**Background**
Schools and hobby clubs want a small four-wheel car that beginners build themselves and then program. It should follow a line, avoid obstacles, and obey an infrared handset or a telephone over Bluetooth. The buyer makes components on its own lines and will also sell the kit's pieces singly as spares. Pieces that repeat within the kit are therefore worth more than special ones. This is a cheap product, and cost weighs in every choice.

**Goals**
- Carry 0.3 kg of added parts on top, on a smooth level floor, and turn on the spot with it.
- Reach 0.5 m/s with that load, on cells at nominal voltage.
- Drive for an hour on one charge.
- Detect obstacles from 0.1 to 2 m away, straight ahead and up to 80 degrees to either side.
- Follow black tape 18 to 20 mm wide, and cross a mat edge 5 mm high.
- Survive ten seconds of being driven against a wall.
- Stop at one simple pull or push by hand.

**Constraints**
- 10,000 kits a year.
- Assembled, no more than 280 mm long, 180 mm wide and 155 mm high, leads and moving parts included, so that it fits a storage tray.
- No more than 0.9 kg with cells.
- The controller follows the Uno R3 pattern: 68.6 x 53.4 mm, headers at 2.54 mm pitch, USB type B and a 5.5 x 2.1 mm barrel socket.
- Power comes from protected 18650 cells, up to 18.6 mm across and 65 to 69 mm long. They are taken out and charged in the school's own charger.
- Built and rebuilt with a screwdriver and a small spanner, without soldering.
- Used indoors in dry rooms.

# The design

**What turning on the spot costs**

Driving straight is easy; turning sets the drive. I expect about 0.78 kg, so 1.08 kg with the payload, or 2.65 N on each wheel if shared equally. With an 81 mm wheelbase, a 124 mm track, 65 mm wheels and a friction of 0.68, each wheel needs 0.68 x 2.65 x 81/124 x 0.0325 = 0.038 N m. At the brief's limit of 0.9 kg it would be 0.042 N m, so mass matters.

A steered front axle can't turn on the spot. Driving only two of the four wheels doubles their share to 0.076 N m, more than a small gearmotor gives here. So all four wheels are driven, and the car steers by running its sides at different speeds. One gearmotor serves every corner, which also suits the sale of spares.

**Voltage, motor and ratio**

One cell gives too little for a 5 V regulator. Three in series would make it burn (11.1 - 0.7 - 5) x 0.4 = 2.2 W while driving. Two give 7.4 V and 0.7 W.

Each side's two motors share one half of an L298N, which drops 1.4 V plus 1.15 ohm times the current. Two stalled 5 ohm motors in parallel draw (7.4 - 1.4)/3.65 = 1.64 A and see 4.1 V. A gearmotor that stalls at 0.08 N m on 6 V then gives 0.055 N m, and 0.046 N m with the cells down to 6.4 V. That covers 0.038 N m, narrowly.

The ratio is 48 to 1. At 24 the torque halves and the car can't turn; at 96 the free speed at 6 V falls to 0.34 m/s. At 48, with about 5.4 V at the motor and 6% lost to rolling drag, the wheel makes about 170 rpm, or 0.58 m/s.

**A right-angle gearbox between the wheels**

A motor in line with its axle would meet its opposite number in the middle. I turn the drive through a right angle instead, so the motors lie along the car, toward nose and tail. A 9-tooth pinion drives a 27-tooth crown wheel; three spur stages of module 0.5 follow (9/36, 18/27, 12/32). The second gear runs loose on the output shaft, and the crown wheel and third gear on one steel pin, so two axes 11.2 mm apart hold everything behind the pinion.

Acetal meshes with nylon at every stage. A wheel held alone gets at most the stall torque of 0.08 N m, or 10 N at the tooth. Over 2.3 mm of face that is about 10/(2.3 x 0.5 x 0.3) = 29 MPa, under the yield of acetal (about 65) and damp nylon (about 45).

The acetal output shaft runs directly in the two ABS case halves. Wheel load and side scrub together bend it with about 100 N mm where its flats begin, some 10 MPa. Two screws close the case. A TPU strap hooks over two lugs and holds the motor, so a burnt motor comes out without opening the gears.

**Two decks, because the top must stay free**

On a single deck the 57 mm driver board would fill most of the 70 mm between head and controller, the only place for a payload. A lower deck takes the driver, the drives and the line sensors. The upper one takes head, controller and cells.

The decks stand 35 mm apart: the driver's heat sink ends 3.1 mm below the upper one. Both share one outline and one hole pattern, 232 mm long, laser-cut from acrylic, 4 mm thick below and 3 mm above. At this volume that needs no punch or mould. The waist is 92 mm, leaving 3 mm to each tyre. The side tabs are 13 mm wide in the 16 mm between the tyres, and carry the middle pair of the six brass standoffs.

An aluminium block, sawn and tapped, joins each gearbox to the lower deck. Its two M3 screws pass a slot 3.1 mm wide. With 0.1 mm of play over 9 mm, the wheel stands straight within 0.7 degrees without a jig.

**Wheels that pull off by hand**

The ABS rim presses on the flatted end of the shaft with four tapered crush ribs, so it tolerates moulding scatter and needs no screw. I estimate 55 N to fit it, still to be tested. The natural-rubber tyre is stretched on, its beads 1.2 mm smaller than their seats.

**The head that looks sideways**

Three fixed rangers would cover the sides, at three times the wiring. One ultrasonic ranger on a small servo covers 180 degrees. The head weighs about 27 g; bringing it to 500 degrees a second in 0.05 s takes 0.027 x 0.025² x 175 = 0.003 N m, against 0.06 N m rated. The servo hangs upside down with its horn fixed to the base, so its body turns with the ranger. Two moulded cheeks clamp it. The right one also has a recess for a tilt servo's horn, which this kit leaves empty.

**Boards, cells and leads**

The controller lies across the car with its sockets to the left. Lock nuts 4 mm high space it off the deck, so the barrel plug clears the tyre by about 2 mm; plain 2.4 mm nuts would leave about 0.4 mm. A shield brings the pins for servo, receiver and line sensors out beside supply and ground. The 18 mm cable holes just pass the seven-way plug, 17.8 mm across its diagonal.

The cell holder is moulded in ABS, with four wings that snap over the cells. Conical springs of 2.1 N/mm press with 5 N on a 65 mm cell and 13 N on one of 69 mm.

The ranger's four wires arch over the head, so that it can sweep beneath them. Several leads cross the free deck and must be laid aside for a payload.

Motors with leads on, servo, ranger, radio module, cells, fuse, connectors, wire ties and screws are bought. Boards are etched and populated. Holder, fuse, barrel plug and supply pair are soldered into one set at the factory.

**Order of building**

Gearmotors are bolted to their blocks, then to the lower deck. The driver follows, and the motors' leads are screwed into its terminals while these lie open. Line sensors, standoffs and wheels come next. The upper deck is equipped on the bench. With the holder still empty, the supply pair's free ends go down through the deck's slot and are screwed to the driver; then the deck is lowered on and held by six screws. For service, the cells are taken out first, since touching ends of the supply pair would blow the fuse; the leads to the lower deck are unplugged at the shield, the six screws are undone and the deck is lifted; the supply pair is then unscrewed at the driver and drawn up through the deck's slot.

**Check against the brief**

- Payload 0.3 kg and turning on the spot: to be tested. At a friction of 0.68 it needs 0.038 N m against 0.046 on low cells; above a friction of about 0.8 these would stall, and carpet may stall it too. Should tests find more, the tyre needs a harder rubber.
- Speed: met by calculation, 0.58 m/s.
- One hour: met by calculation for mostly straight driving. 0.5 A a bridge and 0.4 A at 5 V empty 2.2 Ah in 1.6 hours; a quarter spent turning, at up to 3.7 A, still leaves 1.1.
- Obstacles: 90 degrees to each side, met. The bought ranger is rated from 0.02 to 4 m; the drag of its leads is to be tested.
- Tape: eyes 15 mm apart put the outer two beside it; met in layout, to be tested.
- Mat edge: to be tested. The sensors' eyes, which are not drawn, hang about 7 mm above the floor, which leaves only 2 mm over the edge. If they touch, shorter eyes are needed.
- Wall: to be tested. Full cells give about 1.9 A a bridge, of 2 A (motors under 4.7 ohm would exceed it, so their order must exclude them), and a long stall ends in the chip's thermal cut-out. But with the head looking ahead, the ranger stands about 16 mm in front of the deck and takes the push of some 7 N. A bumper reaching past it, within the 280 mm, must be added.
- Stopping: pulling the barrel plug stops the motors, since resistors hold the driver's enables low; met, but not with USB connected, so programs must be loaded with the cells out. There is no switch, and the driver stays live until a cell is taken out.
- Size: about 253 mm long with the head sweeping, 160 mm over the leads and 138 mm high; met.
- Mass: 0.78 kg estimated; to be weighed.
- Controller pattern and cells: met, with a 68.6 x 53.4 mm Uno board and bays 18.9 mm wide for cells of 65 to 70 mm. Unprotected 65 mm cells also fit, and a short circuit through them could start a fire, so a 5 A fuse sits in the plus lead at the holder. Held at a wall on full cells, with the servo stalled too, the car draws 2 x 1.9 + 0.8 = 4.6 A, which the fuse carries. It is soldered in, so a blown one is replaced with its whole set.
- Protection from deep discharge: missed. It rests on the cells' own cut-outs, and unprotected cells could still start a fire. A two-cell protection board must be added at the holder before release; the model doesn't have it. Its place, a lead to it from the link between the cells and a current limit above 4.6 A have to be worked out. Since the cells are charged outside the car, the board must restart without a charger.
- No soldering: met. Bare motors, a bare holder and a loose barrel plug would each need a soldering iron, so the motors come with leads on, and the holder, fuse, barrel plug and supply pair as one set soldered at the factory. The builder only screws the free ends to the driver. The motors' pinions, a press fit, must come fitted too. Cable ties would have to be cut and replaced whenever the head is rebuilt, so coated wire ties, twisted by hand, hold the ranger.
- Repeated pieces: met, with four identical drives and wheels.
- Cost: not costed; moulds, laser time and bought parts for 10,000 kits a year have to be priced.
- Dry rooms: met; the open boards need no seal there.
- Handset and telephone: receiver and radio are fitted, to be tested. The HC-06 doesn't pair with iPhones; the buyer must say whether a Bluetooth LE module should replace it.

One more weak spot: a servo held stalled draws the 5 V rail to 0.8 A. On full cells the regulator then sheds (8.4 - 0.7 - 5) x 0.8 = 2.2 W and relies on its own thermal cut-out. The servo needs a separate regulator, which isn't in the model yet.

design.py (build123d, millimetres) builds the pieces and their assembly, and ends with product, the parts list, where each made piece names the folder of its shop programs. Its other words: bodies: what moves as one, the first standing still; joins: how the copies of a body hold; joints: a tree, each at 0 in the pose drawn; couples: gears, screws, belts and cables; rolls: how it runs on the floor; springs: their two ends; cables: drawn only; order: each copy with the way it comes from, and how far; show: about six seconds of the product at work; along: threaded on before the wire is fixed; carries: the load of its use; yearly: how many are made in a year; spec: the ratings, loads, sizes and flows of such a product; drives: what moves each axis; tools: tool points with their payload. Part 1 of 3:

FILE: design.py
"""Four-wheel skid-steer car kit: two acrylic decks, four gearmotors, an Uno board stack and a panning ultrasonic head."""
import functools
from math import acos, cos, degrees, pi, radians, sin, sqrt, tan

from build123d import *

# The nose points to -y, the car's left side to +x.

ON_BASE = (Align.CENTER, Align.CENTER, Align.MIN)
HANGING = (Align.CENTER, Align.CENTER, Align.MAX)
CUT = Mode.SUBTRACT
DRAFT = 0.6
SIDES = (1, -1)

# Fasteners
M3, M3_CLEAR, M3_HEAD, M3_HEAD_H, NUT_AF, NUT_H, THIN_NUT_H = 3, 3.2, 5.6, 2.4, 5.5, 2.4, 1.5
LOCK_NUT_H, WASHER_D, WASHER_T = 4, 7, 0.5  # ISO 10511 and DIN 137, M3
SUNK_HEAD, COUNTERSINK = 5.6, 6.6  # ISO 7046 M3, sunk below the holder's floor
SMALL_SCREW, SMALL_CLEAR, SMALL_PILOT, SMALL_HEAD, SMALL_HEAD_H = 2, 2.2, 1.6, 3.4, 1.3

# Wheels
WHEEL_D, WHEEL_W, WHEELBASE, TRACK = 65, 26, 81, 124
AXLE_Z = WHEEL_D / 2
TREAD_PITCHES, TREAD_DEPTH, TREAD_GROOVE, TREAD_SLANT, TREAD_RIBS = 26, 0.9, 1.1, 22, (0, 3.8, 8)
TYRE_WALL, TYRE_SHOULDER, TYRE_GIVE, TYRE_STRETCH = 2.2, 2.6, 0.4, 1.2  # the beads are moulded small and stretched onto the rim
RIM_D, RIM_WALL, RIM_WELL_D, RIM_RING, RIM_LIP, RIM_BAND = 52, 1.4, 43, 1.3, 2, 0.9
SPOKES, SPOKE_TIP, SPOKE_VALLEY, SPOKE_DEPTH, SPOKE_WALL = 5, 4.2, 11.5, 7, 1.3
DISH_D, DISH_DEPTH, HUB_D, HUB_CAP_D = 18, 3, 8.4, 7.4
HUB_PLAY, HUB_PRESS, HUB_RIB, HUB_RIB_TIP, HUB_LEAD = 0.12, 0.2, 0.6, 0.1, 1  # four tapered crush ribs in the bore; the wheel goes on with about 55 N

# Gearmotor: z along the output shaft, outboard; x toward the motor
CASE_NOSE, CASE_BACK, CASE_H, CASE_HALF, CASE_WALL, CASE_CORNER = 11.2, 25.8, 22.5, 9.4, 1.2, 5
CASE_ROOM = CASE_HALF - CASE_WALL
SOCKET_END, SOCKET_HALF, LUG_X, LUG_L, LUG_W, LUG_H = 37, 8.9, 32.3, 3, 4.6, 1.5
SOCKET_PLAY, SOCKET_RIB, SOCKET_LEAD, BOSS_PLAY = 0.4, 0.8, 0.3, 0.1  # the socket takes cans up to 20.4 x 15.4, and a rib on each flat centres them
BOLT_X, BOLT_PITCH = 20.6, 17.5
BOLTS = [(BOLT_X, s * BOLT_PITCH / 2) for s in SIDES]
CASE_SCREWS = [(23.1, s * 5.5) for s in SIDES]
CASE_PEGS, PEG_D, PEG_H = [(-8.2, s * 8.2) for s in SIDES], 1.3, 1.8
GEAR_ROOM = [(CASE_BACK - CASE_WALL, 3.1), (21.1, 3.1), (20, 5.9), (18, 7.2), (18, CASE_H / 2 - CASE_WALL), (-3.6, CASE_H / 2 - CASE_WALL), (CASE_WALL - CASE_NOSE, 3.6)]
EAR, EAR_T, EAR_HOLE, BUMP_D, BUMP_H = 5, 2.6, 2.4, 4.4, 2
SHAFT_D, SHAFT_FLATS, SHAFT_L, FLAT_L, SHAFT_BORE, JOURNAL_D = 5.4, 3.7, 36.6, 8, 1.6, 6  # TT motor shaft
PLAY, END_PLAY, GEAR_PLAY, PIN_PLAY = 0.15, 0.15, 0.12, 0.04  # gears and plain bearings are greased
# Four stages, 27/9 x 36/9 x 27/18 x 32/12 = 48
MODULE, PRESSURE_ANGLE, BACKLASH = 0.5, 20, 0.1
PINION_T, CROWN_T, CROWN_PINION_T, SECOND_T, SECOND_PINION_T, THIRD_T, THIRD_PINION_T, OUTPUT_T = 9, 27, 9, 36, 18, 27, 12, 32
PINION_SHIFT, THIRD_SHIFT = 0.3, 0.5
MESH_SET_IN = 0.05  # under load the play opens the meshes again
PIN_X, PIN_D, PIN_L = MODULE * (CROWN_PINION_T + SECOND_T) / 2 - MESH_SET_IN, 2, 18
CROWN_RADII, CROWN_FOOT, CROWN_BACK, CROWN_ROOT, CROWN_TIP, CROWN_SHOULDER_D = (6.8, 8), -5.3, -4.3, -3.05, -2.05, 6.4
SECOND_Z, SECOND_W, THIRD_Z, THIRD_W, OUTPUT_Z, OUTPUT_W = -0.6, 2.2, 3.2, 1.9, 5.4, 2.3
COLLAR_BORE, COLLAR_D, COLLAR_CUT, THRUST_GAP = 6.6, 9, 2.4, 0.1  # takes the wheel's inward thrust
CROWN_GATE, SECOND_GATE, THIRD_GATE, DIMPLE_D, DIMPLE_DEPTH = 4.6, 6.2, 4.2, 2.2, 0.5  # the gates lie clear of the thrust faces
PINION_X, PINION_W, PINION_BORE, KNURL, KNURL_TEETH = 17.6, 4.5, 1.96, (2.06, 1.9), 12
MOTOR_D, MOTOR_FLATS, MOTOR_CAN, MOTOR_CAP, MOTOR_BOSS, MOTOR_SHAFT, MOTOR_REAR_BOSS = 20.1, 15.1, 20, 5, 6.15, 2, 10  # 130 motor frame
CAN_TAB_L, CAN_TAB_W, CAN_TAB_T = 2, 2.4, 0.7
MOTOR_END = CASE_BACK + MOTOR_CAN + MOTOR_CAP
TAG_X, TAG_Y = MOTOR_END - 2, 7.5
STRAP_T, STRAP_W, STRAP_END_W, STRAP_BEND = 1, 8.6, 14, 2

# Motor blocks and standoffs
BLOCK_L, BLOCK_T, BLOCK_H, BLOCK_X, BLOCK_SCREW_PITCH, BLOCK_THREAD, BLOCK_DRILL = 16, 6, 24, 23.5, 9, 7, 9
BLOCK_Y = WHEELBASE / 2 + BOLT_X
CASE_X = BLOCK_X + BLOCK_T / 2 + CASE_HALF
WHEEL_OUT = TRACK / 2 - CASE_X
STANDOFF_AF, DECK_GAP, SHORT_STANDOFF, STUD_L, STANDOFF_THREAD, STANDOFF_DRILL, STANDOFF_CHAMFER = 5, 35, 6, 8, 7, 9, 0.4
RELIEF_D, RELIEF_W = 2.3, 1.5

# Decks: one outline and one hole pattern for both
DECK_L, WAIST, RECESS_Y, END_R, TIP_R = 232, 92, 74.5, 76, 1.5
TAB_W, TAB_SPAN, TAB_R = 13, 136, 5.5
NOTCH_L, NOTCH_DEPTH = 16, 3
SLOT_L, SLOT_W = 13.5, 3.1  # a close fit on a block's two M3 screws, which sets its wheel straight within 0.7 degrees
CABLE_HOLE_D, FRONT_HOLE_Y, REAR_HOLE_Y = 18, -54, 67
LOWER_T, UPPER_T, DECK_HOLE = 4, 3, 3.4
LOWER_TOP = AXLE_Z - BLOCK_H / 2
LOWER_Z, UPPER_Z = LOWER_TOP - LOWER_T, LOWER_TOP + DECK_GAP
UPPER_TOP = UPPER_Z + UPPER_T
STANDOFFS = [(s * x, y) for x, y in ((51, -83.5), (56, 0), (56, 80)) for s in SIDES]
IR_HOLE = (-40, -92.5)
SPARE_HOLES = [(s * x, y) for x, y in ((57, -79), (25.5, -107), (7, -104.5), (10.7, -97), (37, -3), (22.5, -6.6), (38, 79)) for s in SIDES]
SPARE_HOLES += [(0, -97), (-IR_HOLE[0], IR_HOLE[1]), (39.5, -14), (-23.5, 44.5)]

# Boards; 2.54 headers
PITCH, BOARD_T, THIN_BOARD_T = 2.54, 1.6, 1.2
HEADER_H, HEADER_W, HEADER_PIN, CONTACT_GRIP, PIN_H, SOCKET_H, PLUG_H = 2.5, 2.4, 0.64, 0.6, 6, 8.5, 14
ANGLE_REACH, PIN_HOLE = 1.5, 1  # a right-angle header's body begins so far from its row of holes
# Arduino Uno R3 outline, holes and header rows
UNO_OUTLINE = [(0, 0), (66, 0), (66, 2.5), (68.6, 5.1), (68.6, 37.9), (66, 40.4), (66, 51.8), (64.5, 53.4), (0, 53.4)]
UNO_HOLES = [(66.04, 35.56), (66.04, 7.62), (13.97, 2.54), (15.24, 50.8)]
UNO_ROWS = {"power": (27.94, 2.54, 8), "analog": (50.8, 2.54, 6), "high": (18.8, 50.8, 10), "low": (45.72, 50.8, 8)}
UNO_AT = (33, 47.5)
UNO_Z = UPPER_TOP + LOCK_NUT_H  # high enough for the barrel plug to clear the tyre
UNO_SCREWS = [(UNO_AT[0] - x, UNO_AT[1] - y) for x, y in UNO_HOLES[:3]]
JACK_AT, JACK_L, JACK_W, JACK_H, JACK_AXIS = (-1.8, 10.6), 14, 9, 11, 6.5  # DC-005
JACK_LEGS, JACK_LUG, JACK_SLOT = [(13.7, 0, 90), (7.7, 0, 90), (10.7, -4.7, 0)], (2.6, 0.4), (3, 1)  # its flat lugs: place and turn
USB_AT, USB_L, USB_W, USB_H, USB_WALL, USB_MOUTH, USB_DEPTH = (-6.3, 37.75), 16.5, 12, 10.9, 0.4, (8.5, 7.8), 9  # USB type B
USB_LEGS, USB_LEG_HOLE = [(10.3, s * USB_W / 2) for s in SIDES], 2.3
BARREL_D, BARREL_PIN, BARREL_L, GRIP_L, GRIP_W, BOOT_L = 5.5, 2.1, 9.5, 21, 7.8, 11  # 5.5 x 2.1 plug
BOOT_D, BOOT_BORE = 5.4, 4  # takes four leads
SHIELD_OUTLINE = [(12.7, -3.5), (66, -3.5), (66, 2.5), (68.6, 5.1), (68.6, 37.9), (66, 40.4), (66, 54), (12.7, 54)]
SHIELD_HOLES = UNO_HOLES[:2]
SHIELD_Z = UNO_Z + BOARD_T + SOCKET_H + HEADER_H
DIGITAL_AT, ANALOG_AT = (21.5, 31.5), (27.7, 18)  # signal pin of the first three-pin channel
DIGITAL = "D13 D12 D11 GND D10 D9 D8 D7 D6 D5 D4 D3 D2 D1 D0".split()
CHANNELS = {pin: (x + k * PITCH, y) for (x, y), pins in ((DIGITAL_AT, DIGITAL), (ANALOG_AT, [f"A{n}" for n in range(6)])) for k, pin in enumerate(pins)}
# Headers that carry a plug: first pin, direction of the row, pins
SHIELD_PORTS = {
    "driver": (CHANNELS["GND"], 0, 7),
    "servo": (CHANNELS["D4"], 90, 3),
    "ranger": ((26, 15.2), 0, 4),
    "radio": ((47.4, 16), 0, 4),
    "receiver": (CHANNELS["D2"], 90, 3),
    **{f"line {k}": (CHANNELS[f"A{k + 2}"], 90, 3) for k in (1, 2, 3)},
}
DISPLAY_PORTS = {6: (53.5, 43.3), 14: (27, 43.3)}  # shrouded headers: pins, first pin
SHROUD_W, SHROUD_END, SHROUD_H, SHROUD_WALL, SHROUD_KEY = 8.9, 5.1, 9, 1.1, 4.5
JUMPER_PORT, JUMPER_H = ((17.2, 12), 90, 2), 6.5  # joins the servo rail to the controller's 5 V
DRIVER_HOLES = [(s * 22.5, y) for y in (-27, 23) for s in SIDES]
DRIVER_OUTLINE = [(s * x, y) for s in SIDES for x, y in [(24.5, -30.5), (26, -29), (26, 25), (24.5, 26.5)][::s]]
DRIVER_Z = LOWER_TOP + SHORT_STANDOFF
DRIVER_PORT = ((-15, -27), 0, 7)
MOTOR_TERMINAL, SUPPLY_TERMINAL, TERMINAL_PITCH, TERMINAL_WIRE_Z = (21, -4), (10, -25.5), 5.08, 4
BRIDGE_Y, BRIDGE_W, BRIDGE_T, BRIDGE_TAB, BRIDGE_HOLE_Z, BRIDGE_REACH = 12, 20, 4.5, 1.6, 17.5, 9.6  # Multiwatt 15
SINK_W, SINK_DEPTH, SINK_H, SINK_BASE, SINK_FINS, SINK_FIN, SINK_LIFT = 23, 13, 24, 4, 6, 1.2, 0.3
IR_OUTLINE, IR_HOLES, IR_TURN = [(-2.7, -2.7), (12.6, -2.7), (12.6, 17), (-2.7, 17)], [(0, 0), (9.9, 0)], -24
IR_PORT, IR_EYE = ((5 - PITCH, 13.3), 0, 3), (5, 6.5)
# Line sensors hang face down under the nose; each trimmer faces forward, and is set with the car on the floor
LINE_OUTLINE, LINE_PORT, LINE_TRIMMER, LINE_EYE = [(-5.4, -4), (5.4, -4), (5.4, 38), (-5.4, 38)], ((-PITCH, 34), 0, 3), (0, 6.8), (0, 16)
RADIO_L, RADIO_W, RADIO_AT, TAPE_T = 37, 16, (33, 12), 1  # under the upper deck
RADIO_PORT = ((-1.5 * PITCH, RADIO_L / 2 - HEADER_H - ANGLE_REACH), 0, 4)

# Head: x forward, z up from the bracket's underside
PAN_Y, PAN_ANGLE, PAN_RANGE = -95, -86, 180
BASE_W, BASE_L, BASE_T, BASE_CORNER, BASE_PITCH = 36, 38, 2.5, 3, (30, 32)
RING_D, RING_WALL, RING_H, RING_OFFSET = 22, 1.5, 6.2, 4
BASE_HOLES = [(s * BASE_PITCH[0] / 2, PAN_Y + e * BASE_PITCH[1] / 2) for e in SIDES for s in SIDES]
BASE_SCREWS = [BASE_HOLES[0], BASE_HOLES[3]]
LINE_HOLES = [(k * BASE_PITCH[0] / 2, PAN_Y + BASE_PITCH[1] / 2) for k in (1, 0, -1)]
BASE_Z = UPPER_TOP + SHORT_STANDOFF
HORN_L, HORN_W, HORN_T, HORN_HUB, HORN_H, HORN_SCREW_R, HORN_RECESS = 18, 4.6, 2, 7, 4.5, 6.4, 1.2
# SG90 servo, upside down
SERVO_L, SERVO_W, SERVO_H, SERVO_BACK, SERVO_CROWN, SERVO_LUGS, SERVO_LUG_T = 22.2, 11.8, 22.7, 5.9, 4, 32.2, 2.5
SPLINE_D, SPLINE_L = 4.8, 3.2
SERVO_Z, SERVO_LUG_Z = 1.5, 5.8
SERVO_MID = SERVO_L / 2 - SERVO_BACK
SERVO_SCREWS, SERVO_SCREW_HEAD, SERVO_SCREW_SEAT = [(SERVO_MID + e * 9.2, s * 4) for e in SIDES for s in SIDES], 2, SERVO_Z + SERVO_H - 0.7
HEAD_Z = BASE_Z + BASE_T + HORN_H + 0.5 + SERVO_CROWN - SERVO_Z
BRACKET_BACK, BRACKET_FRONT, BRACKET_HALF, BRACKET_LEDGE, BRACKET_H = -13, 23, 14.2, 6.6, 13
SKIRT_HALF, SKIRT_FLOOR, ARM_T, EYE_AT, EYE_R = 10.6, 8, 2.6, (28, 28), 4.7
ARM_OUTLINE = [(BRACKET_BACK, BRACKET_LEDGE), (BRACKET_FRONT, BRACKET_LEDGE), (BRACKET_FRONT, EYE_AT[1] - EYE_R), (EYE_AT[0], EYE_AT[1] - EYE_R),
               (EYE_AT[0], EYE_AT[1] + EYE_R), (13, EYE_AT[1] + EYE_R), (BRACKET_BACK, BRACKET_H)]
ARM_WINDOW = [(-1, 14.5), (17.7, 14.5), (17.7, 24), (11, 24)]
ARM_RIM, ARM_RECESS = 1.3, 0.4
CLAMP_GAP = 0.4  # between the cheeks, so that their screws squeeze the servo
BRACKET_SCREWS = [(SERVO_MID + s * 14.5, 3.3) for s in SIDES]
RANGER_L, RANGER_H, RANGER_Z, CAN_D, CAN_L, CAN_PITCH = 45, 20, 10.5, 16, 12, 26  # HC-SR04
RANGER_PORT = ((-1.5 * PITCH, RANGER_H / 2 - HEADER_H - ANGLE_REACH), 0, 4)
TIE_W, TIE_T, TIE_Y, TIE_ANGLE, TIE_TWIST = 1.8, 0.8, 3.2, 50, 10

# Holder for two 18650 cells
CELL_D, CELL_L, CELL_PITCH, CELL_PLAY = 18.6, 69, 20, 0.2  # a protected button-top cell; the holder takes lengths from 65 to 70
HOLDER_L, HOLDER_W, HOLDER_H, HOLDER_Y, HOLDER_FLOOR, HOLDER_END, HOLDER_CORNER = 76, 41.6, 20, 91.5, 2, 1.6, 3.5
HOLDER_DIP_H, DIVIDER_H, DIVIDER_END_H, DIVIDER_T = 14.5, 14, 17, 1.2
WING_X, WING_H, WING_GRIP, WING_TIP, WING_WINDOW = (9, 32), 18.5, 0.8, 0.8, 4  # four wings curl over the cells
HOLDER_SCREWS = [(0, HOLDER_Y + s * CELL_PITCH / 2) for s in SIDES]
CELL_Z = HOLDER_FLOOR + CELL_D / 2
EYELET_D, EYELET_HEAD, EYELET_HEAD_H, EYELET_WEB, EYELET_RECESS_D = 3, 5.2, 0.6, 1.3, 7
STRIP_T, STRIP_W, SPRING_SEAT_D, LINK_NECK, LINK_SLOT = 0.3, 6.4, 12, 3, (1.2, 5.5, 14)  # the slot: width, foot and top
TAG_TOE, TAG_EAR, TAG_HOLE, TAG_SLOT = 0.6, 3.2, 1, (1.5, STRIP_W + 0.3)
LEAD_Y, LEAD_Z, LEAD_HOLE = 3, 4, 1.7
CONTACT_X = HOLDER_L / 2 - HOLDER_END - STRIP_T
# Conical battery spring with a rivet eye. Its turns nest down to 1.6; at 2.1 N/mm it gives 5 N on a 65 mm cell and 13 N on one of 69
SPRING_WIRE, SPRING_BASE_D, SPRING_TIP_D, SPRING_TURNS, SPRING_FREE = 0.8, 11.9, 7, 3, 9
SPRING_L = 2 * CONTACT_X - EYELET_HEAD_H - CELL_L


def level(z):
    return Plane.XY.offset(z)


def cored_hole(d, depth):
    """A hole from z = 0 upward, d at its far end, with the draft of its core pin."""
    with BuildPart() as pin:
        Cone(d / 2 + depth * tan(radians(DRAFT)), d / 2, depth, align=ON_BASE)
    return pin.part


def polar(radius, angle):
    return radius * cos(angle), radius * sin(angle)


# Decks, blocks and standoffs


def deck_sketch():
    with BuildSketch() as deck:
        with Locations((0, DECK_L / 2 - END_R)):
            Circle(END_R)
        split(bisect_by=Plane.XZ.offset(-RECESS_Y), keep=Keep.BOTTOM)
        fillet(deck.vertices().group_by(Axis.Y)[0], TIP_R)
        mirror(about=Plane.XZ)
        Rectangle(WAIST, 2 * RECESS_Y)
        RectangleRounded(TAB_SPAN, TAB_W, TAB_R)
        with GridLocations(WAIST, 2 * BLOCK_Y, 2, 2):
            Rectangle(2 * NOTCH_DEPTH, NOTCH_L, mode=CUT)
        with GridLocations(2 * BLOCK_X, 2 * BLOCK_Y, 2, 2):
            Rectangle(SLOT_W, SLOT_L, mode=CUT)
        with Locations((0, FRONT_HOLE_Y), (0, REAR_HOLE_Y)):
            Circle(CABLE_HOLE_D / 2, mode=CUT)
        with Locations(*STANDOFFS, *SPARE_HOLES, IR_HOLE, *UNO_SCREWS, *DRIVER_HOLES, *BASE_HOLES, LINE_HOLES[1], *HOLDER_SCREWS):
            Circle(DECK_HOLE / 2, mode=CUT)
    return deck.sketch


def make_upper_deck():
    with BuildPart() as deck:
        extrude(deck_sketch(), UPPER_T, dir=(0, 0, 1))
    return deck.part


def make_lower_deck():
    with BuildPart() as deck:
        extrude(deck_sketch(), LOWER_T, dir=(0, 0, 1))
    return deck.part


def make_motor_block():
    with BuildPart() as block:
        Box(BLOCK_T, BLOCK_L, BLOCK_H, align=ON_BASE)
        with BuildSketch(Plane.YZ):
            with Locations(*[(0, BLOCK_H / 2 + y) for _, y in BOLTS]):
                Circle(M3_CLEAR / 2)
        extrude(amount=BLOCK_T, both=True, mode=CUT)
        with GridLocations(0, BLOCK_SCREW_PITCH, 1, 2):
            Cylinder(M3 / 2, BLOCK_THREAD, align=ON_BASE, mode=CUT)
            Cylinder(2.5 / 2, BLOCK_DRILL, align=ON_BASE, mode=CUT)
    return block.part


def hexagon(across, height, edge):
    """A hexagon prism with its corners turned off at both ends."""
    with BuildPart() as prism:
        with BuildSketch():
            RegularPolygon(across / 2, 6, major_radius=False)
        extrude(amount=height)
        with BuildSketch(Plane.XZ):
            r = across / 2 - 0.05
            Polygon((0, 0), (r, 0), (r + 2 * edge, 2 * edge), (r + 2 * edge, height - 2 * edge), (r, height), (0, height), align=None)
        revolve(axis=Axis.Z, mode=Mode.INTERSECT)
    return prism.part


def make_long_standoff():
    with BuildPart() as post:
        add(hexagon(STANDOFF_AF, DECK_GAP, STANDOFF_CHAMFER))
        Cylinder(RELIEF_D / 2, RELIEF_W, align=HANGING)
        with Locations((0, 0, -RELIEF_W)):
            Cylinder(M3 / 2, STUD_L - RELIEF_W, align=HANGING)
        chamfer(post.edges().sort_by(Axis.Z)[0], STANDOFF_CHAMFER)
        with Locations((0, 0, DECK_GAP)):
            Cylinder(M3 / 2, STANDOFF_THREAD, align=HANGING, mode=CUT)
            Cylinder(2.5 / 2, STANDOFF_DRILL, align=HANGING, mode=CUT)
    return post.part


def make_short_standoff():
    with BuildPart() as post:
        add(hexagon(STANDOFF_AF, SHORT_STANDOFF, STANDOFF_CHAMFER))
        Hole(M3 / 2)
    return post.part


# Wheels


def star_sketch(inset=0.0):
    """The five spokes, narrower by inset on each flank."""
    half, reach = pi / SPOKES, RIM_WELL_D / 2 + 0.8 - 1.5 * inset
    tip = (SPOKE_TIP / 2 - inset) / reach
    valley = SPOKE_VALLEY - 1.3 * inset
    corners = [p for k in range(SPOKES) for p in (polar(reach, 2 * k * half - tip), polar(reach, 2 * k * half + tip), polar(valley, (2 * k + 1) * half))]
    with BuildSketch() as star:
        Polygon(*corners, align=None)
    return star.sketch


RIM_FACE = WHEEL_W / 2
SPOKE_FACE = RIM_FACE - RIM_LIP
SPOKE_BACK = SPOKE_FACE - SPOKE_DEPTH
HUB_END, HUB_STOP = SHAFT_L / 2 - FLAT_L + 0.2 - WHEEL_OUT, SHAFT_L / 2 - WHEEL_OUT


def dish_cone(grown):
    """The dish in the middle of the spokes, or the wall round it."""
    with BuildPart() as dish:
        Cone(DISH_D / 2 - 2.2 + grown, DISH_D / 2 - 0.4 + grown, DISH_DEPTH + 0.6 * grown, align=ON_BASE)
    return dish.part


def hub_bore():
    """Clear of the shaft but for a tapered rib on each flat and on each round side."""
    lean, start, root = tan(radians(DRAFT)), WHEEL_OUT + HUB_END + HUB_LEAD, SHAFT_L / 2 - FLAT_L
    height = (HUB_PLAY + HUB_PRESS) / 2
    shaft = {0: SHAFT_D / 2 - (start - CASE_ROOM + END_PLAY) * lean, 90: SHAFT_FLATS / 2 - (start - root) * lean}
    with BuildPart() as bore:
        add(shaft_end(-HUB_PLAY))
        for turn in (0, 90, 180, 270):
            crest = shaft[turn % 180] - HUB_PRESS / 2
            with BuildSketch(level(start).rotated((0, 0, turn))):
                Polygon((crest, HUB_RIB_TIP / 2), (crest, -HUB_RIB_TIP / 2), (crest + 2 * height, -HUB_RIB / 2), (crest + 2 * height, HUB_RIB / 2), align=None)
            extrude(amount=FLAT_L, dir=(*polar(-lean, radians(turn)), 1), mode=CUT)
    return bore.part


def make_rim():
    r, well, lean = RIM_D / 2, RIM_WELL_D / 2, tan(radians(DRAFT))
    bead, crown = RIM_FACE - TYRE_WALL, WHEEL_D / 2 - TYRE_WALL - TYRE_GIVE
    dish_floor = SPOKE_FACE - DISH_DEPTH
    with BuildPart() as rim:
        # Spokes, hollow from behind, and the dish in their middle
        with BuildSketch(level(SPOKE_BACK)):
            add(star_sketch())
        extrude(amount=SPOKE_DEPTH, taper=2)
        with BuildSketch(level(SPOKE_BACK)):
            add(star_sketch(SPOKE_WALL))
        extrude(amount=SPOKE_DEPTH - RIM_WALL, taper=2, mode=CUT)
        with Locations((0, 0, dish_floor - RIM_WALL)):
            add(dish_cone(RIM_WALL))
        with Locations((0, 0, dish_floor)):
            add(dish_cone(0), mode=CUT)
            Cone(HUB_CAP_D / 2, HUB_CAP_D / 2 - 0.3, DISH_DEPTH - 0.6, align=ON_BASE)
        # Barrel: a seat for each bead, a band between them, a flange under the tread, and the stepped lip
        with BuildSketch(Plane.XZ):
            outside = [(r, RIM_FACE), (r, bead), (r + RIM_BAND - bead * lean, bead), (r + RIM_BAND, 0.8), (crown, 0.7)]
            shelf = SPOKE_FACE + 0.4
            inside = [(r - RIM_WALL, -RIM_FACE), (r - RIM_WALL - 0.3, shelf - RIM_WALL), (well + RIM_RING - 0.1, shelf - RIM_WALL), (well + RIM_RING - 0.2, SPOKE_BACK),
                      (well - 0.2, SPOKE_BACK), (well, shelf), (r - RIM_WALL - 0.5, shelf), (r - RIM_WALL - 0.2, RIM_FACE)]
            Polygon(*inside, *outside, *[(x, -z) for x, z in outside[::-1]], align=None)
        revolve(axis=Axis.Z)
        # Hub, pressed on the flats of the shaft
        with Locations((0, 0, HUB_END)):
            Cone(HUB_D / 2, HUB_D / 2 + 0.25, dish_floor - RIM_WALL - HUB_END, align=ON_BASE)
        with Locations((0, 0, HUB_STOP)):
            Cone(SHAFT_FLATS / 2 - 0.3, SHAFT_FLATS / 2 - 0.5, dish_floor + 0.6 - HUB_STOP, align=ON_BASE, mode=CUT)
        with Locations((0, 0, -WHEEL_OUT)):
            add(hub_bore(), mode=CUT)
        chamfer(rim.faces().sort_by(Axis.Z)[0].inner_wires()[0].edges(), 0.3)
    return rim.part


def make_tyre():
    r, half, bead = WHEEL_D / 2, WHEEL_W / 2, (RIM_D - TYRE_STRETCH) / 2
    rows = list(zip(TREAD_RIBS, TREAD_RIBS[1:] + (half + 1,)))
    with BuildPart() as tyre:
        with BuildSketch(Plane.XZ) as section:
            Polygon((bead, -half), (r, -half), (r, half), (bead, half), align=None)
            fillet(section.vertices().group_by(Axis.X)[-1], TYRE_SHOULDER)
            with Locations((bead, 0)):
                RectangleRounded(2 * (r - TYRE_WALL - bead), WHEEL_W - 2 * TYRE_WALL, 1.2, mode=CUT)
            with Locations(*{(r, s * z) for z in TREAD_RIBS for s in SIDES}):
                Rectangle(2 * TREAD_DEPTH, TREAD_GROOVE * 0.8, mode=CUT)
        revolve(axis=Axis.Z)
        # Staggered cross grooves, slanted toward the middle, part the ribs into blocks
        for k, (inner, outer) in enumerate(rows):
            lean = (outer - inner) * tan(radians(TREAD_SLANT)) / 2 * (1 if k < 2 else -0.3)
            for s in SIDES:
                with BuildSketch(Plane.YZ.offset(r - TREAD_DEPTH + 0.1), mode=Mode.PRIVATE) as groove:
                    w = TREAD_GROOVE / 2
                    Polygon(*[(-lean - w, s * inner), (-lean + w, s * inner), (lean + w, s * outer), (lean - w, s * outer)][::s], align=None)
                cutter = extrude(Plane.YZ.offset(r - TREAD_DEPTH + 0.1) * groove.sketch_local, 2 * TREAD_DEPTH, dir=(1, 0, 0), mode=Mode.PRIVATE)
                with PolarLocations(0, TREAD_PITCHES, start_angle=(k / 2 + (s < 0) / 3) * 360 / TREAD_PITCHES):
                    add(cutter, mode=CUT)
    return tyre.part


# Gears


def involute(angle):
    return tan(angle) - angle


def half_tooth(teeth, shift, radius):
    """Half the angle that a tooth takes up at that radius."""
    pitch, pressure = MODULE * teeth / 2, radians(PRESSURE_ANGLE)
    thickness = MODULE * (pi / 2 + 2 * shift * tan(pressure)) - BACKLASH / 2
    return thickness / 2 / pitch + involute(pressure) - involute(acos(min(pitch * cos(pressure) / radius, 1)))


def gear_sketch(teeth, shift=0.0, turn=0.0):
    """An involute spur gear with a tooth on +x, turned by so many pitches."""
    pitch = MODULE * teeth / 2
    root, tip = pitch - MODULE * (1.25 - shift), pitch + MODULE * (1 + shift - 0.12 * (shift > 0))
    foot = max(pitch * cos(radians(PRESSURE_ANGLE)), root)
    at = lambda radius, side: polar(radius, side * half_tooth(teeth, shift, max(radius, foot)))
    with BuildSketch() as tooth:
        with BuildLine():
            for side in SIDES:
                ThreePointArc(at(foot, side), at((foot + tip) / 2, side), at(tip, side))
            Line(at(tip, -1), at(tip, 1))
            Polyline(at(foot, 1), at(root - 0.2, 1), at(root - 0.2, -1), at(foot, -1))
        make_face()
    with BuildSketch() as gear:
        Circle(root)
        with PolarLocations(0, teeth, start_angle=turn * 360 / teeth):
            add(tooth.sketch)
    return gear.sketch


def crown_tooth_section(radius):
    """At each radius a crown tooth is the rack that rolls with the pinion there."""
    rolling = radius * PINION_T / CROWN_T
    pressure = acos(MODULE * PINION_T / 2 * cos(radians(PRESSURE_ANGLE)) / rolling)
    thickness = 2 * pi * radius / CROWN_T - 2 * rolling * half_tooth(PINION_T, PINION_SHIFT, rolling) - BACKLASH
    half = lambda z: thickness / 2 - (z + rolling) * tan(pressure)
    with BuildSketch(Plane.YZ.offset(radius)) as section:
        foot = min(half(CROWN_ROOT), pi * radius / CROWN_T - 0.15)
        Polygon((-foot, CROWN_ROOT), (foot, CROWN_ROOT), (half(CROWN_TIP), CROWN_TIP), (-half(CROWN_TIP), CROWN_TIP), align=None)
    return section.sketch


def gate_dimple():
    """Sinks the stub of a gate below the face on z = 0."""
    with BuildPart() as dimple:
        Cone(DIMPLE_D / 2, DIMPLE_D / 2 - 0.15, DIMPLE_DEPTH, align=ON_BASE)
    return dimple.part


def make_motor_pinion():
    with BuildPart() as pinion:
        extrude(gear_sketch(PINION_T, PINION_SHIFT), PINION_W, dir=(0, 0, 1))
        Hole(PINION_BORE / 2)
        chamfer(pinion.faces().sort_by(Axis.Z)[-1].inner_wires()[0].edges(), 0.3)
    return pinion.part


def make_crown_gear():
    shoulder = SECOND_Z - 3 * THRUST_GAP
    with BuildPart() as crown:
        with Locations((0, 0, CROWN_BACK)):
            Cylinder(CROWN_RADII[1] + 0.1, CROWN_ROOT - CROWN_BACK, align=ON_BASE)
        with Locations((0, 0, CROWN_FOOT)):
            Cylinder(2.2, CROWN_BACK - CROWN_FOOT, align=ON_BASE)
        with Locations((0, 0, CROWN_ROOT)):
            Cylinder(CROWN_SHOULDER_D / 2, shoulder - CROWN_ROOT, align=ON_BASE)
        with BuildSketch(level(shoulder)):
            add(gear_sketch(CROWN_PINION_T, PINION_SHIFT))
        extrude(amount=THIRD_Z - THRUST_GAP - shoulder)
        tooth = loft([crown_tooth_section(r) for r in CROWN_RADII], ruled=True, mode=Mode.PRIVATE)
        with PolarLocations(0, CROWN_T, start_angle=180 / CROWN_T):
            add(tooth)
        Hole((PIN_D + GEAR_PLAY) / 2)
    return crown.part


def journal(more=0.0):
    """The second gear's seat on the output shaft, with its draft."""
    length = OUTPUT_Z - SECOND_Z + 3 * THRUST_GAP
    with BuildPart() as seat:
        with Locations((0, 0, OUTPUT_Z)):
            Cone((JOURNAL_D + more) / 2 - length * tan(radians(DRAFT)), (JOURNAL_D + more) / 2, length, align=HANGING)
    return seat.part


def make_second_gear():
    """Runs loose on the output shaft."""
    with BuildPart() as gear:
        with BuildSketch(level(SECOND_Z)):
            add(gear_sketch(SECOND_T, -PINION_SHIFT))
        extrude(amount=SECOND_W)
        with BuildSketch(level(SECOND_Z + SECOND_W)):
            add(gear_sketch(SECOND_PINION_T, PINION_SHIFT))
        extrude(amount=OUTPUT_Z - THRUST_GAP - SECOND_Z - SECOND_W)
        add(journal(GEAR_PLAY), mode=CUT)
        with Locations((SECOND_GATE, 0, SECOND_Z)):
            add(gate_dimple(), mode=CUT)
    return gear.part


def make_third_gear():
    with BuildPart() as gear:
        with BuildSketch(level(THIRD_Z)):
            add(gear_sketch(THIRD_T, -PINION_SHIFT))
        extrude(amount=THIRD_W)
        with BuildSketch(level(THIRD_Z + THIRD_W)):
            add(gear_sketch(THIRD_PINION_T, THIRD_SHIFT, 0.5))
        extrude(amount=CASE_ROOM - END_PLAY - THIRD_Z - THIRD_W)
        Hole((PIN_D + GEAR_PLAY) / 2)
        with Locations((THIRD_GATE, 0, THIRD_Z)):
            add(gate_dimple(), mode=CUT)
    return gear.part


def shaft_end(less=0.0):
    """One end of the output shaft with its two flats, smaller by less."""
    neck, lean = CASE_ROOM - END_PLAY, tan(radians(DRAFT))
    with BuildPart() as end:
        with Locations((0, 0, neck)):
            Cone((SHAFT_D - less) / 2, (SHAFT_D - less) / 2 - (SHAFT_L / 2 - neck) * lean, SHAFT_L / 2 - neck, align=ON_BASE)
        with BuildSketch(Plane.YZ):
            flat, root = (SHAFT_FLATS - less) / 2, SHAFT_L / 2 - FLAT_L
            Polygon((flat, root), (SHAFT_D, root), (SHAFT_D, SHAFT_L / 2), (flat - FLAT_L * lean, SHAFT_L / 2), align=None)
            mirror(about=Plane.YZ)
        extrude(amount=SHAFT_D, both=True, mode=CUT)
    return end.part


def make_output_shaft():
    with BuildPart() as shaft:
        add(shaft_end())
        chamfer(shaft.faces().sort_by(Axis.Z)[-1].edges(), 0.3)
        mirror(about=Plane.XY)
        add(journal())
        with Locations((0, 0, OUTPUT_Z)):
            reach = OUTPUT_Z + CASE_ROOM - END_PLAY
            Cone(SHAFT_D / 2, SHAFT_D / 2 + reach * tan(radians(DRAFT)), reach, align=HANGING)
            Cylinder(JOURNAL_D / 2 + 0.5, CASE_ROOM - END_PLAY - OUTPUT_Z, align=ON_BASE)
        with BuildSketch(level(OUTPUT_Z)):
            add(gear_sketch(OUTPUT_T))
        extrude(amount=OUTPUT_W)
        with Locations(*[Location((0, 0, -s * SHAFT_L / 2), (90 - s * 90, 0, 0)) for s in SIDES]):
            add(cored_hole(SHAFT_BORE, SHAFT_L / 2 - 1), mode=CUT)
    return shaft.part


# Gear case, motor and strap


def case_sketch():
    with BuildSketch() as plan:
        with Locations(((CASE_BACK - CASE_NOSE) / 2, 0)):
            Rectangle(CASE_BACK + CASE_NOSE, CASE_H)
        fillet(plan.vertices().group_by(Axis.X)[0], CASE_CORNER)
    return plan.sketch


def motor_sketch(diameter, flats):
    with BuildSketch() as section:
        Circle(diameter / 2)
        Rectangle(diameter + 1, flats, mode=Mode.INTERSECT)
    return section.sketch


def motor_room():
    """The motor's place in the socket, and the seat of its front boss; both have a lead-in."""
    diameter, flats, seat = MOTOR_D + SOCKET_PLAY, MOTOR_FLATS + SOCKET_PLAY, (MOTOR_BOSS + BOSS_PLAY) / 2
    with BuildPart() as room:
        for x, flare in ((SOCKET_END - 3 * SOCKET_LEAD, 0), (SOCKET_END, 2 * SOCKET_LEAD)):
            with BuildSketch(Plane.YZ.offset(x)):
                add(motor_sketch(diameter + flare, flats + flare))
        loft(ruled=True)
        with BuildSketch(Plane.YZ.offset(CASE_BACK)):
            add(motor_sketch(diameter, flats))
        extrude(amount=MOTOR_CAN)
        split(bisect_by=Plane((CASE_BACK, 0, 0), z_dir=(1, 0, -tan(radians(DRAFT)))))
        with BuildSketch(Plane.XZ):
            Polygon((CASE_BACK, MOTOR_FLATS / 2), (SOCKET_END - 3, MOTOR_FLATS / 2), (SOCKET_END - 1, flats / 2), (CASE_BACK, flats / 2), align=None)
        extrude(amount=SOCKET_RIB / 2, both=True, mode=CUT)
        with BuildSketch():
            Polygon((CASE_BACK - CASE_WALL - 0.5, 0), (CASE_BACK + 1, 0), (CASE_BACK + 1, seat + 1 + SOCKET_LEAD), (CASE_BACK - SOCKET_LEAD, seat), (CASE_BACK - CASE_WALL - 0.5, seat), align=None)
        revolve(axis=Axis.X)
    return room.part


@functools.cache
def case_half():
    """What both halves share: open at z = 0, closed at the top."""
    with BuildPart() as case:
        with BuildSketch(Plane.YZ.offset(CASE_BACK - 1)):
            add(motor_sketch(CASE_H - 0.1, 2 * SOCKET_HALF))
        extrude(amount=SOCKET_END - CASE_BACK + 1)
        with BuildSketch():
            Rectangle(2 * SOCKET_END, 2 * CASE_H)
        extrude(amount=CASE_HALF, taper=DRAFT, mode=Mode.INTERSECT)
        extrude(case_sketch(), CASE_HALF, taper=DRAFT)
        chamfer(case.faces().sort_by(Axis.Z)[-1].edges(), 0.4)
        with BuildSketch():
            with Locations((-CASE_NOSE - EAR / 2 + 1, 0)):
                RectangleRounded(EAR + 2, EAR, 1.5)
            with Locations((-CASE_NOSE - EAR / 2, 0)):
                Circle(EAR_HOLE / 2, mode=CUT)
        extrude(amount=EAR_T / 2)
        with BuildSketch(Plane.XZ):
            with Locations((LUG_X - LUG_L / 2, SOCKET_HALF)):
                Polygon((0, 0), (LUG_L, 0), (LUG_L, 0.4), (1, LUG_H), (0, LUG_H), align=None)
        extrude(amount=LUG_W / 2, both=True)
        # Room for the gears, less the pads round the screws and pegs
        with BuildSketch():
            Polygon(*[(x, -y) for x, y in GEAR_ROOM[::-1]], *GEAR_ROOM, align=None)
        extrude(amount=CASE_ROOM, taper=DRAFT, mode=CUT)
        add(motor_room(), mode=CUT)
        Hole((SHAFT_D + PLAY) / 2)
        with Locations(*BOLTS):
            add(cored_hole(M3_CLEAR - 0.1, CASE_HALF), mode=CUT)
    return case.part


CASE_SCREW_SEAT = CASE_HALF - SMALL_HEAD_H - 0.2


def make_outer_case():
    with BuildPart() as case:
        add(case_half())
        with Locations((PIN_X, 0, CASE_HALF)):
            Cylinder(BUMP_D / 2, BUMP_H, align=ON_BASE)
        chamfer(case.edges().sort_by(Axis.Z)[-1], 0.4)
        with Locations((PIN_X, 0, 0)):
            Cylinder((PIN_D + PIN_PLAY) / 2, PIN_L - CASE_ROOM + 0.3, align=ON_BASE, mode=CUT)
        with Locations(*CASE_SCREWS):
            add(cored_hole(SMALL_CLEAR - 0.1, CASE_SCREW_SEAT), mode=CUT)
            with Locations((0, 0, CASE_SCREW_SEAT)):
                Cylinder(SMALL_HEAD / 2 + 0.1, CASE_HALF, align=ON_BASE, mode=CUT)
        with Locations(*CASE_PEGS):
            Cylinder(PEG_D / 2 + 0.05, PEG_H + 0.5, align=ON_BASE, mode=CUT)
    return case.part


def make_inner_case():
    with BuildPart() as case:
        add(case_half())
        with Locations((PIN_X, 0, CASE_ROOM)):
            Cylinder(2.2, CASE_ROOM + CROWN_FOOT - 0.05, align=HANGING)
            Cylinder((PIN_D + PIN_PLAY) / 2, CASE_ROOM, align=HANGING, mode=CUT)
        # Thrust collar under the second gear, open toward the crown
        with BuildSketch(level(CASE_ROOM)):
            Circle(COLLAR_D / 2)
            Circle(COLLAR_BORE / 2, mode=CUT)
            split(bisect_by=Plane.YZ.offset(COLLAR_CUT), keep=Keep.BOTTOM)
        extrude(amount=CASE_ROOM + SECOND_Z - THRUST_GAP, dir=(0, 0, -1), taper=DRAFT)
        with Locations(*CASE_SCREWS):
            add(cored_hole(SMALL_PILOT - 0.1, CASE_ROOM), mode=CUT)
        with Locations(*CASE_PEGS):
            Cylinder(PEG_D / 2, PEG_H, align=HANGING)
        chamfer(case.edges().group_by(Axis.Z)[0], 0.3)
    return case.part


def can_tabs(length):
    """The two tabs that hold the brush cap, or their grooves in it."""
    with BuildPart() as tabs:
        with BuildSketch(Plane.YZ.offset(MOTOR_END - MOTOR_CAP)):
            Rectangle(MOTOR_D + 1, CAN_TAB_W)
            Circle(MOTOR_D / 2, mode=Mode.INTERSECT)
            Rectangle(MOTOR_D - 2 * CAN_TAB_T, MOTOR_FLATS, mode=CUT)
        extrude(amount=length)
    return tabs.part


def make_motor_can():
    with BuildPart() as can:
        with BuildSketch(Plane.YZ.offset(CASE_BACK + 0.1)):
            add(motor_sketch(MOTOR_D, MOTOR_FLATS))
        extrude(amount=MOTOR_CAN - 0.1)
        fillet(can.faces().sort_by(Axis.X)[0].edges(), 0.6)
        with BuildSketch(Plane.YZ.offset(CASE_BACK + 0.1)):
            Circle(MOTOR_BOSS / 2)
        extrude(amount=-1.6)
        with BuildSketch(Plane.YZ.offset(CASE_BACK + 1)):
            Circle(MOTOR_FLATS / 2 - 0.7)
        extrude(amount=MOTOR_CAN, mode=CUT)
        add(can_tabs(CAN_TAB_L))
        with BuildSketch(Plane.YZ):
            Circle(MOTOR_SHAFT / 2 + 0.02)
        extrude(amount=MOTOR_END, mode=CUT)
    return can.part


def make_brush_cap():
    with BuildPart() as cap:
        with BuildSketch(Plane.YZ.offset(MOTOR_END - MOTOR_CAP)):
            add(motor_sketch(MOTOR_D, MOTOR_FLATS))
        extrude(amount=MOTOR_CAP)
        add(can_tabs(MOTOR_CAP - 1), mode=CUT)
        fillet(cap.faces().sort_by(Axis.X)[-1].edges(), 0.8)
        with BuildSketch(Plane.YZ.offset(MOTOR_END)):
            add(motor_sketch(MOTOR_REAR_BOSS, MOTOR_REAR_BOSS - 1))
        extrude(amount=2)
        with Locations(*[(TAG_X, s * TAG_Y, -MOTOR_FLATS / 2) for s in SIDES]):
            Box(1.8, 0.4, 4)
        with BuildSketch(Plane.YZ):
            Circle(MOTOR_SHAFT / 2 + 0.02)
        extrude(amount=MOTOR_END + 2, mode=CUT)
    return cap.part


def make_armature():
    with BuildPart() as rotor:
        with BuildSketch(Plane.YZ.offset(PINION_X + PINION_W)):
            Circle(MOTOR_SHAFT / 2)
        extrude(amount=MOTOR_END + 2 - PINION_X - PINION_W)
        with BuildSketch(Plane.YZ.offset(PINION_X)):
            Polygon(*[polar(KNURL[k % 2] / 2, k * pi / KNURL_TEETH) for k in range(2 * KNURL_TEETH)], align=None)
        extrude(amount=PINION_W)
        with BuildSketch(Plane.YZ.offset(CASE_BACK + 4)):
            Circle(MOTOR_FLATS / 2 - 1.2)
            with PolarLocations(5, 3):
                Rectangle(5, 1.6, mode=CUT)
        extrude(amount=12)
        with BuildSketch(Plane.YZ.offset(CASE_BACK + 1.1)):
            Circle(2)
        extrude(amount=MOTOR_CAN - 1.2)
    return rotor.part


STRAP_START = LUG_X - LUG_L / 2 - 2


def make_motor_strap():
    with BuildPart() as strap:
        with BuildSketch(Plane.XZ) as section:
            with Locations((STRAP_START, 0)):
                Rectangle(MOTOR_END + STRAP_T - STRAP_START, 2 * (SOCKET_HALF + STRAP_T), align=(Align.MIN, Align.CENTER))
            fillet(section.vertices().group_by(Axis.X)[-1], STRAP_BEND + STRAP_T)
            with Locations((STRAP_START, 0)):
                RectangleRounded(2 * (MOTOR_END - STRAP_START), 2 * SOCKET_HALF, STRAP_BEND, mode=CUT)
        extrude(amount=STRAP_END_W / 2, both=True)
        with BuildSketch():
            leg = [(STRAP_START, STRAP_W / 2 - 1), (STRAP_START + 1, STRAP_W / 2), (MOTOR_END - 8, STRAP_W / 2), (MOTOR_END - STRAP_BEND, STRAP_END_W / 2 - 0.2), (MOTOR_END + 2, STRAP_END_W / 2 - 0.2)]
            Polygon(*[(x, -y) for x, y in leg], *leg[::-1], align=None)
            with Locations((LUG_X + 0.5, 0)):
                Rectangle(LUG_L + 1, LUG_W + 0.3, mode=CUT)
        extrude(amount=CASE_H, both=True, mode=Mode.INTERSECT)
        with BuildSketch(Plane.YZ.offset(MOTOR_END - 1)):
            Circle(MOTOR_REAR_BOSS / 2 + 0.15)
        extrude(amount=3, mode=CUT)
    return strap.part


def make_gear_pin():
    with BuildPart() as pin:
        Cylinder(PIN_D / 2, PIN_L, align=ON_BASE)
        chamfer(pin.edges().filter_by(GeomType.CIRCLE), 0.2)
    return pin.part


# Head


def horn_sketch(gap=0.0):
    with BuildSketch() as cross:
        for turn in (0, 90):
            SlotOverall(HORN_L + 2 * gap, HORN_W + 2 * gap, rotation=turn)
        Circle(HORN_HUB / 2 + 0.6 + gap)
    return cross.sketch


def make_head_base():
    with BuildPart() as base:
        with BuildSketch():
            RectangleRounded(BASE_W, BASE_L, BASE_CORNER)
        extrude(amount=BASE_T, taper=1)
        with GridLocations(*BASE_PITCH, 2, 2):
            Hole(M3_CLEAR / 2)
        with Locations((RING_OFFSET, 0, BASE_T)):
            Cone(RING_D / 2, RING_D / 2 - 0.15, RING_H, align=ON_BASE)
            with Locations((0, 0, HORN_RECESS)):
                Cone(RING_D / 2 - RING_WALL, RING_D / 2 - RING_WALL + 0.1, RING_H - HORN_RECESS, align=ON_BASE, mode=CUT)
            Hole(SMALL_HEAD / 2 + 0.6)
            with PolarLocations(HORN_SCREW_R, 4):
                Hole(SMALL_CLEAR / 2)
        with BuildSketch(level(BASE_T)), Locations((RING_OFFSET, 0)):
            add(horn_sketch(0.1))
        extrude(amount=HORN_RECESS, mode=CUT)
    return base.part


SPLINE_END = HORN_H + 0.5 - SPLINE_L


def spline_sketch():
    with BuildSketch() as spline:
        Polygon(*[polar(SPLINE_D / 2 - 0.25 * (k % 2), k * pi / 20) for k in range(40)], align=None)
    return spline.sketch


def make_servo_horn():
    with BuildPart() as horn:
        extrude(horn_sketch(), HORN_T, dir=(0, 0, 1))
        Cylinder(HORN_HUB / 2, HORN_H, align=ON_BASE)
        with BuildSketch(level(SPLINE_END)):
            add(spline_sketch())
        extrude(amount=SPLINE_L, mode=CUT)
        Hole(SMALL_CLEAR / 2)
        with PolarLocations(HORN_SCREW_R, 4):
            Hole(SMALL_PILOT / 2)
    return horn.part


def make_servo_output():
    with BuildPart() as output:
        extrude(spline_sketch(), SPLINE_L, dir=(0, 0, 1))
        with Locations((0, 0, SPLINE_L)):
            Cylinder(SPLINE_D / 2, SERVO_CROWN, align=ON_BASE)
        Cylinder(SMALL_PILOT / 2, 5.5, align=ON_BASE, mode=CUT)
    return output.part


SERVO_LEAD_Z = SERVO_Z + SERVO_H - 4

def make_servo_case():
    top = SERVO_Z + SERVO_H
    with BuildPart() as case:
        with Locations((SERVO_MID, 0, SERVO_Z)):
            Box(SERVO_L, SERVO_W, SERVO_H, align=ON_BASE)
        fillet(case.edges().filter_by(Axis.Z), 0.8)
        chamfer(case.edges().group_by(Axis.Z)[-1], 0.5)
        with BuildSketch(level(SERVO_LUG_Z)):
            with Locations((SERVO_MID, 0)):
                RectangleRounded(SERVO_LUGS, SERVO_W, 0.8)
                with GridLocations(SERVO_LUGS - 4.4, 0, 2, 1):
                    Circle(1, mode=CUT)
        extrude(amount=SERVO_LUG_T)
        with BuildSketch(level(SERVO_Z)):
            Circle(SERVO_W / 2 - 0.1)
            with Locations((SERVO_W / 2, 0)):
                Circle(2.8)
        extrude(amount=-SERVO_CROWN)
        with Locations((0, 0, SERVO_Z)):
            Cylinder(SPLINE_D / 2 + 0.04, SERVO_CROWN, align=HANGING, mode=CUT)
        # Seam of the bottom cover, its moulded ring, and the sunk heads of the case screws
        with BuildSketch(level(SERVO_LEAD_Z - 1)):
            with Locations((SERVO_MID, 0)):
                Rectangle(SERVO_L + 1, SERVO_W + 1)
                RectangleRounded(SERVO_L - 0.5, SERVO_W - 0.5, 0.6, mode=CUT)
        extrude(amount=0.3, mode=CUT)
        with BuildSketch(level(top)):
            with Locations((SERVO_MID - 2, 0)):
                Circle(4.2)
                Circle(3.2, mode=CUT)
                Circle(1)
        extrude(amount=-0.5, mode=CUT)
        with Locations(*[(x, y, SERVO_SCREW_SEAT) for x, y in SERVO_SCREWS]):
            Cylinder(SERVO_SCREW_HEAD / 2 + 0.2, 1, align=ON_BASE, mode=CUT)
            Cylinder(SERVO_SCREW_HEAD / 2, top - SERVO_SCREW_SEAT, align=ON_BASE)
            add(cross_recess(1.1, top - SERVO_SCREW_SEAT), mode=CUT)
    return case.part


def beside(y, side):
    """A sketch plane beside the head, with x forward and y up."""
    return Plane.XZ.offset(-side * y)


def bracket_half(side):
    """One cheek of the head, open toward the servo at y = 0; side is 1 on the left."""
    length, middle = BRACKET_FRONT - BRACKET_BACK, (BRACKET_FRONT + BRACKET_BACK) / 2
    arm_y, out, inward = BRACKET_HALF - ARM_T, (0, side, 0), (0, -side, 0)
    with BuildPart() as half:
        with BuildSketch(beside(SKIRT_HALF, side)):
            with Locations((middle, (BRACKET_LEDGE + 1) / 2)):
                RectangleRounded(length - 0.4, BRACKET_LEDGE + 1, 0.8)
        extrude(amount=SKIRT_HALF - CLAMP_GAP / 2, dir=inward, taper=DRAFT)
        with BuildSketch(beside(arm_y, side)):
            with Locations((middle, (BRACKET_LEDGE + BRACKET_H) / 2)):
                Rectangle(length, BRACKET_H - BRACKET_LEDGE)
        extrude(amount=arm_y - CLAMP_GAP / 2, dir=inward, taper=DRAFT)
        with BuildSketch(beside(arm_y, side)):
            Polygon(*ARM_OUTLINE, align=None)
            with Locations(EYE_AT):
                Circle(EYE_R)
            with BuildSketch(mode=CUT) as window:
                Polygon(*ARM_WINDOW, align=None)
                fillet(window.vertices(), 1)
        extrude(amount=ARM_T, dir=out, taper=DRAFT)
        # The arm's face is sunk between a rim along its edge and one round the window
        with BuildSketch(beside(BRACKET_HALF, side)):
            Polygon(*ARM_OUTLINE, align=None)
            offset(amount=-ARM_RIM)
            with BuildSketch(mode=CUT):
                Polygon(*ARM_WINDOW, align=None)
                offset(amount=ARM_RIM)
                with Locations((middle, 0)):
                    Rectangle(length, 2 * (ARM_WINDOW[0][1] + 1))
                with Locations(EYE_AT):
                    Circle(EYE_R)
        extrude(amount=ARM_RECESS, dir=inward, mode=CUT)
        # Outer recess with two ribs, where the screw heads lie
        with BuildSketch(beside(SKIRT_HALF, side)):
            with Locations((middle, BRACKET_LEDGE / 2)):
                Rectangle(length - 2.4, BRACKET_LEDGE - 2)
            with Locations(*[(middle + s * 7, BRACKET_LEDGE) for s in SIDES]):
                Rectangle(1, 5, mode=CUT)
        extrude(amount=SKIRT_HALF - SKIRT_FLOOR, dir=inward, taper=DRAFT, mode=CUT)
        # Pocket for the servo, slots for its lugs, and the coring behind the arm
        with BuildSketch(beside(0, side)):
            with Locations((SERVO_MID, BRACKET_H / 2)):
                Rectangle(SERVO_L + 0.3, BRACKET_H + 2)
            with Locations((SERVO_MID, SERVO_LUG_Z + SERVO_LUG_T / 2)):
                Rectangle(SERVO_LUGS + 0.4, SERVO_LUG_T + 0.3)
        extrude(amount=SERVO_W / 2, dir=out, taper=DRAFT, mode=CUT)
        with BuildSketch(beside(0, side)):
            with Locations((middle, BRACKET_H - 2.5)):
                Rectangle(length - 3, 2.2)
        extrude(amount=arm_y, dir=out, taper=DRAFT, mode=CUT)
    return half.part


def make_left_bracket():
    with BuildPart() as half:
        add(bracket_half(1))
        with BuildSketch(beside(BRACKET_HALF, 1)):
            with Locations(EYE_AT):
                Circle(2.4)
        extrude(amount=1.5, dir=(0, 1, 0))
        with BuildSketch(beside(BRACKET_HALF, 1)):
            with Locations(EYE_AT):
                Circle(3.3)
        extrude(amount=0.5, dir=(0, 1, 0))
        with BuildSketch(beside(0, 1)):
            with Locations(*BRACKET_SCREWS):
                Circle(SMALL_CLEAR / 2 + 0.05)
        extrude(amount=SKIRT_FLOOR, dir=(0, 1, 0), taper=DRAFT, mode=CUT)
    return half.part


def make_right_bracket():
    """Its eye has the recess for a tilt servo's horn, which this kit leaves empty."""
    with BuildPart() as half:
        add(bracket_half(-1))
        with BuildSketch(beside(BRACKET_HALF, -1)):
            SlotCenterPoint((EYE_AT[0] - 6, EYE_AT[1]), EYE_AT, 5)
            with Locations(EYE_AT):
                Circle(3.5)
        extrude(amount=1.3, dir=(0, 1, 0), mode=CUT)
        with BuildSketch(beside(BRACKET_HALF, -1)):
            SlotCenterPoint((EYE_AT[0] - 1, EYE_AT[1]), EYE_AT, 4.6)
            with Locations(*[(EYE_AT[0] - x, EYE_AT[1]) for x in (8, 11)]):
                Circle(0.7)
        extrude(amount=ARM_T, dir=(0, 1, 0), mode=CUT)
        with BuildSketch(beside(0, -1)):
            with Locations(*BRACKET_SCREWS):
                Circle(SMALL_PILOT / 2 + 0.04)
        extrude(amount=SKIRT_FLOOR, dir=(0, -1, 0), taper=DRAFT, mode=CUT)
    return half.part


# The ranger's own frame: x along its board, y up, z the way it looks


def make_ranger_board():
    with BuildPart() as board:
        Box(RANGER_L, RANGER_H, BOARD_T, align=ON_BASE)
        with GridLocations(RANGER_L - 3.6, RANGER_H - 3.6, 2, 2):
            Hole(0.9)
        with pin_holes(RANGER_PORT):
            Hole(PIN_HOLE / 2)
        with GridLocations(RANGER_L - 9, 0, 2, 1):
            Box(4, 9, 1.5, align=HANGING)
    return board.part


def make_transducer():
    with BuildPart() as can:
        Cylinder(CAN_D / 2, CAN_L, align=ON_BASE)
        fillet(can.edges().sort_by(Axis.Z)[-1], 0.7)
        with Locations((0, 0, CAN_L)):
            Cylinder(CAN_D / 2 - 1.4, 1.2, align=HANGING, mode=CUT)
    return can.part


def make_transducer_mesh():
    with BuildPart() as mesh:
        Cylinder(CAN_D / 2 - 1.4, 0.6, align=ON_BASE)
    return mesh.part


def make_ranger_crystal():
    with BuildPart() as crystal:
        with BuildSketch():
            SlotOverall(9, 3.6, rotation=90)
        extrude(amount=3.2)
        fillet(crystal.edges().group_by(Axis.Z)[-1], 0.6)
    return crystal.part


def make_wire_tie():
    """Drawn tight round the ranger's board and the corner of a cheek; x runs back from the board's face."""
    a = radians(TIE_ANGLE)
    front = -TIE_W / 2 * tan(a)
    back = (BRACKET_HALF - TIE_Y) / sin(a) + TIE_W / 2 / tan(a)
    top, low = RANGER_Z + RANGER_H / 2, 0
    with BuildPart() as tie:
        with BuildSketch(Plane.XZ):
            inside = [(front, low), (back - 3, low), (back, BRACKET_LEDGE - 1), (back, ARM_WINDOW[0][1] + 1), (back - 3, top), (front, top)]
            outside = Polygon(*inside, align=None, mode=Mode.PRIVATE)
            offset(outside, TIE_T)
            add(outside, mode=CUT)
        extrude(amount=TIE_W / 2, both=True)
        # Its two ends, twisted together by hand
        with Locations((front, 0, top + 0.2)):
            Cylinder(TIE_W / 2 + 0.2, TIE_TWIST, align=ON_BASE)
    return tie.part


# Cell holder


BAY_R, SIDE_Y = CELL_D / 2 + CELL_PLAY, (CELL_PITCH + CELL_D) / 2 + CELL_PLAY
WING_CREST = (CELL_PITCH + CELL_D) / 2 - WING_GRIP
WING_CREST_Z = CELL_Z + sqrt(BAY_R ** 2 - (WING_CREST - CELL_PITCH / 2) ** 2)


def leaning(size, z):
    """A size at the height of the cells' axes, as it is at z on a face that leans inward by the draft."""
    return size - (z - CELL_Z) * tan(radians(DRAFT))


def under_wings():
    """The room under the four wings, open through the floor so that the mould can reach it"""
    crest = WING_CREST - WING_WINDOW
    with BuildPart() as room:
        with BuildSketch(Plane.YZ.offset(WING_X[0])):
            with BuildLine():
                Polyline((WING_CREST, WING_CREST_Z), (crest, WING_CREST_Z), (crest - WING_CREST_Z * tan(radians(1)), 0), (leaning(SIDE_Y, 0), 0), (SIDE_Y, CELL_Z))
                RadiusArc((SIDE_Y, CELL_Z), (WING_CREST, WING_CREST_Z), -BAY_R)
            make_face()
        extrude(amount=WING_X[1] - WING_X[0])
        mirror(about=Plane.YZ)
        mirror(about=Plane.XZ)
    return room.part
